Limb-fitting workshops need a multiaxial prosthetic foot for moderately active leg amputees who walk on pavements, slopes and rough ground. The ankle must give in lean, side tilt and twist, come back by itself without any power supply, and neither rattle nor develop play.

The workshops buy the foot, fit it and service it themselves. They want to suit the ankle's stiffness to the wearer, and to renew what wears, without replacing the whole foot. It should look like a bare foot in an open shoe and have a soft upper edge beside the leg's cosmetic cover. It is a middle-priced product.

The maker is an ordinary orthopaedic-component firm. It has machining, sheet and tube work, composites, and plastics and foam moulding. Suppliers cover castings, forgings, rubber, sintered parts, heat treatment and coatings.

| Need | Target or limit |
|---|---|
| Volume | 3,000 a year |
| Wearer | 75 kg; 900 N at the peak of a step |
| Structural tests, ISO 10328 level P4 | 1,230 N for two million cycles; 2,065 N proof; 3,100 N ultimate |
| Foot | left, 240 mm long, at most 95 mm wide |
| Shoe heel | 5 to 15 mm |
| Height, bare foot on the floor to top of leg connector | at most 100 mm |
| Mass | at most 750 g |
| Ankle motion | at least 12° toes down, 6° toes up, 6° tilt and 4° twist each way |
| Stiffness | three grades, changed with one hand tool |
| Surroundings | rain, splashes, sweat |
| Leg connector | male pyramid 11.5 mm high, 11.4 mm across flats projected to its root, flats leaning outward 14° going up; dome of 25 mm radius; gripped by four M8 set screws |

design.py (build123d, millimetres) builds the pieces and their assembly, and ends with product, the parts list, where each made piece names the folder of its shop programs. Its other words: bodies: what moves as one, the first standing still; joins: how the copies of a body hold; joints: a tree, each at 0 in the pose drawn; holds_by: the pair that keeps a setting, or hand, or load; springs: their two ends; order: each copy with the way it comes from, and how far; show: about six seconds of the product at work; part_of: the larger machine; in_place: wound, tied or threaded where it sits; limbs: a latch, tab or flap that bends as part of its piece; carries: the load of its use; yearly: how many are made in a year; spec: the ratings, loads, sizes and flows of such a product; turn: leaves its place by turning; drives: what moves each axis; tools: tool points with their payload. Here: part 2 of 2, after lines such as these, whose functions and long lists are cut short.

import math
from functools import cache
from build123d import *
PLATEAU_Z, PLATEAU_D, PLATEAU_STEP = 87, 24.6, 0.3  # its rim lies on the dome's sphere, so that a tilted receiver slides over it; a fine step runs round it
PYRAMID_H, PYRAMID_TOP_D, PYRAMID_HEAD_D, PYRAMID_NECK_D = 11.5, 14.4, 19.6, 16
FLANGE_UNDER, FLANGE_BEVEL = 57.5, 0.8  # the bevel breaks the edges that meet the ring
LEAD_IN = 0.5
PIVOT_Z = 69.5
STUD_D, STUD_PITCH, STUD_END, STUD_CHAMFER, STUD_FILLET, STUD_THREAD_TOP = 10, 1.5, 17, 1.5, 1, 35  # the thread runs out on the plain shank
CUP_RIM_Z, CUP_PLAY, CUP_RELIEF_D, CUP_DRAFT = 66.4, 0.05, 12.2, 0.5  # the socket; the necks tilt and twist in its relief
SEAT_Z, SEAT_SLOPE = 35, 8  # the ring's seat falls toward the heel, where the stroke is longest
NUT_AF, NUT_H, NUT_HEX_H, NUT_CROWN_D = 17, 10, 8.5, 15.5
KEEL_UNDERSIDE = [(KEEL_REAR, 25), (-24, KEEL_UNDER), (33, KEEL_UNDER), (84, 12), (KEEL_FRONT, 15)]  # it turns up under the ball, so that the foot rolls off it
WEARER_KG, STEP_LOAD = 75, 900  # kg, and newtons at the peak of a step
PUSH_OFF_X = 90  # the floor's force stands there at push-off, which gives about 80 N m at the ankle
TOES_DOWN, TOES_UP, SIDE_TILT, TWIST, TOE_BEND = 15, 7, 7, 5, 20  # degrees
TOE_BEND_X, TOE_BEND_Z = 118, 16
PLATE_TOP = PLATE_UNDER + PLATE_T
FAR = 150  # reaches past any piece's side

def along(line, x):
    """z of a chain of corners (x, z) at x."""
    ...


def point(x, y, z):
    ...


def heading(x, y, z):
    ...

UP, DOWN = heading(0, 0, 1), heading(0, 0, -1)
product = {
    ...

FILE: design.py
    "pieces": {
        "Keel": {"folder": "keel", "material": "PA6-GF30", "finish": "dark grey plastic"},
        "Keel insert": {"folder": "keel_insert", "material": "aluminium 7075-T73", "finish": "aluminium"},
        "Heel wedge": {"folder": "heel_wedge", "material": "foam", "finish": "#d9d4c4 plastic"},  # soft polyurethane foam
        "Inner foot": {"folder": "inner_foot", "material": "foam", "finish": "#efe3b8 plastic"},  # springy polyurethane foam
        "Skin": {"folder": "skin", "material": "foam", "finish": "#efc886 plastic"},  # skin-forming polyurethane foam
        "Rocking ring": {"folder": "rocking_ring", "material": "rubber", "finish": "black rubber"},  # polyurethane, 90 Shore A in the middle one of three grades
        "Fork": {"folder": "fork", "material": "stainless steel 420", "finish": "stainless steel",
                 "threads": [{"male": True, "d": STUD_D, "pitch": STUD_PITCH, "from": [0, 0, STUD_END], "to": [0, 0, STUD_THREAD_TOP]}]},
        "Ball socket": {"folder": "ball_socket", "material": "acetal (POM)", "finish": "white plastic"},
        "Joint block": {"folder": "joint_block", "material": "rubber", "finish": "black rubber"},  # polyurethane, 90 Shore A
        "Adapter": {"folder": "adapter", "material": "stainless steel 420", "finish": "stainless steel"},
        "Pressure plate": {"folder": "pressure_plate", "material": "alloy steel 42CrMo4", "finish": "zinc steel"},
        "Screw": {"bought": "ISO7380 M6x30", "finish": "zinc steel"},
        "Washer": {"bought": "ISO7089 M10", "finish": "zinc steel"},
        "Lock nut": {"bought": "DIN 980 M10 lock nut, 17 across flats", "material": "steel", "finish": "zinc steel", "grams": 12,
                     "threads": [{"male": False, "d": STUD_D, "pitch": STUD_PITCH, "from": [0, 0, 0], "to": [0, 0, NUT_H]}]},
    },
    "bodies": {
        "foot": ["Keel-1", "Keel insert-1", "Heel wedge-1", "Inner foot-1", "Skin-1", "Rocking ring-1", "Fork-1", "Washer-1", "Lock nut-1"],
        "shank": ["Adapter-1", "Joint block-1", "Ball socket-1", "Pressure plate-1", "Screw-1", "Screw-2"],
    },
    "joins": [
        ["Keel-1", "Keel insert-1", "overmould"],
        ["Heel wedge-1", "Keel-1", "glue"],
        ["Inner foot-1", "Keel-1", "overmould"], ["Inner foot-1", "Heel wedge-1", "overmould"],
        ["Skin-1", "Inner foot-1", "overmould"], ["Skin-1", "Keel-1", "overmould"],
        ["Screw-1", "Adapter-1", "glue"], ["Screw-2", "Adapter-1", "glue"],  # removable thread locker
    ],
    # The ball turns in its socket; the ring is the only stop, and a soft one
    "joints": [{"name": "ankle", "type": "ball", "on": "foot", "moves": "shank", "at": point(0, 0, PIVOT_Z), "axis": UP,
                "range": {"lean": [-TOES_UP, TOES_DOWN], "tilt": [-SIDE_TILT, SIDE_TILT], "turn": [-TWIST, TWIST]}, "holds_by": ["Rocking ring-1", "Adapter-1"]}],
    # The ring is squeezed at one end or side and sheared in twist, not pressed along one line
    "springs": [{"copy": "Rocking ring-1", "from": ["foot", point(0, 0, SEAT_Z)], "to": ["shank", point(0, 0, FLANGE_UNDER)]}],
    # The whole forefoot ahead of the keel bends, skin and inner foot together, with no hinge
    "limbs": [{"name": "toes", "of": "Skin-1", "box": [[TOE_BEND_X, -FAR, -FAR], [2 * FAR, FAR, FAR]], "at": point(TOE_BEND_X, 0, TOE_BEND_Z), "axis": heading(0, -1, 0), "range": [0, TOE_BEND]}],
    "drives": [],  # none: the wearer's weight moves every axis, and the elastomers bring it back
    "tools": [{"on": "Adapter-1", "at": point(0, 0, PLATEAU_Z + PYRAMID_H), "payload_kg": WEARER_KG}],  # no tool: the wearer stands on the pyramid
    "order": [
        {"put": ["Keel insert-1"]},
        {"put": ["Keel-1"], "from": UP, "travel": 30},  # not pushed on, but moulded round its insert
        {"put": ["Heel wedge-1"], "from": DOWN, "travel": 30},
        {"put": ["Inner foot-1"], "in_place": "poured"},
        {"put": ["Skin-1"], "from": DOWN, "travel": 80},  # not pulled on, but moulded in place round the inner foot
        {"group": "ankle", "steps": [
            {"put": ["Adapter-1"]},
            {"put": ["Joint block-1"], "from": DOWN, "travel": 30},
            {"put": ["Fork-1"], "from": DOWN, "travel": 30},  # its ball greased
            {"put": ["Ball socket-1"], "path": [heading(0, 0, FLANGE_UNDER - CUP_RIM_Z - LEAD_IN), heading(50, 0, 0)]},  # through the fork's eye, then on to the ball
            {"put": ["Pressure plate-1"], "path": [heading(0, 0, FLANGE_UNDER - PLATE_TOP - LEAD_IN), heading(50, 0, 0)]},
            {"put": ["Screw-1", "Screw-2"], "from": DOWN, "travel": 30}]},
        {"put": ["Rocking ring-1"], "from": UP, "travel": 50},
        {"put": ["@ankle"], "from": UP, "travel": 75},
        {"put": ["Washer-1"], "from": DOWN, "travel": 30},
        {"put": ["Lock nut-1"], "from": DOWN, "travel": 30},  # 40 N m
    ],
    "show": [
        {"move": {"ankle.lean": TOES_DOWN}, "seconds": 1},
        {"move": {"ankle.lean": 0, "ankle.tilt": SIDE_TILT}, "seconds": 0.8},
        {"move": {"ankle.tilt": -SIDE_TILT}, "seconds": 0.8},
        {"move": {"ankle.tilt": 0, "ankle.turn": TWIST}, "seconds": 0.7},
        {"move": {"ankle.turn": -TWIST}, "seconds": 0.7},
        {"move": {"ankle.turn": 0, "ankle.lean": -TOES_UP, "toes": TOE_BEND}, "seconds": 1.2},
        {"move": {"ankle.lean": 0, "toes": 0}, "seconds": 0.8},
    ],
    "carries": [{"on": ["Adapter-1"], "newtons": STEP_LOAD}],
    "spec": {"grams": 620, "size": [84, 240, 90], "loads": [
        {"on": "Adapter-1", "newtons": STEP_LOAD, "way": DOWN, "at": point(0, 0, PLATEAU_Z)},
        {"on": "Keel-1", "newtons": STEP_LOAD, "way": UP, "at": point(PUSH_OFF_X, 0, along(KEEL_UNDERSIDE, PUSH_OFF_X))}]},
}
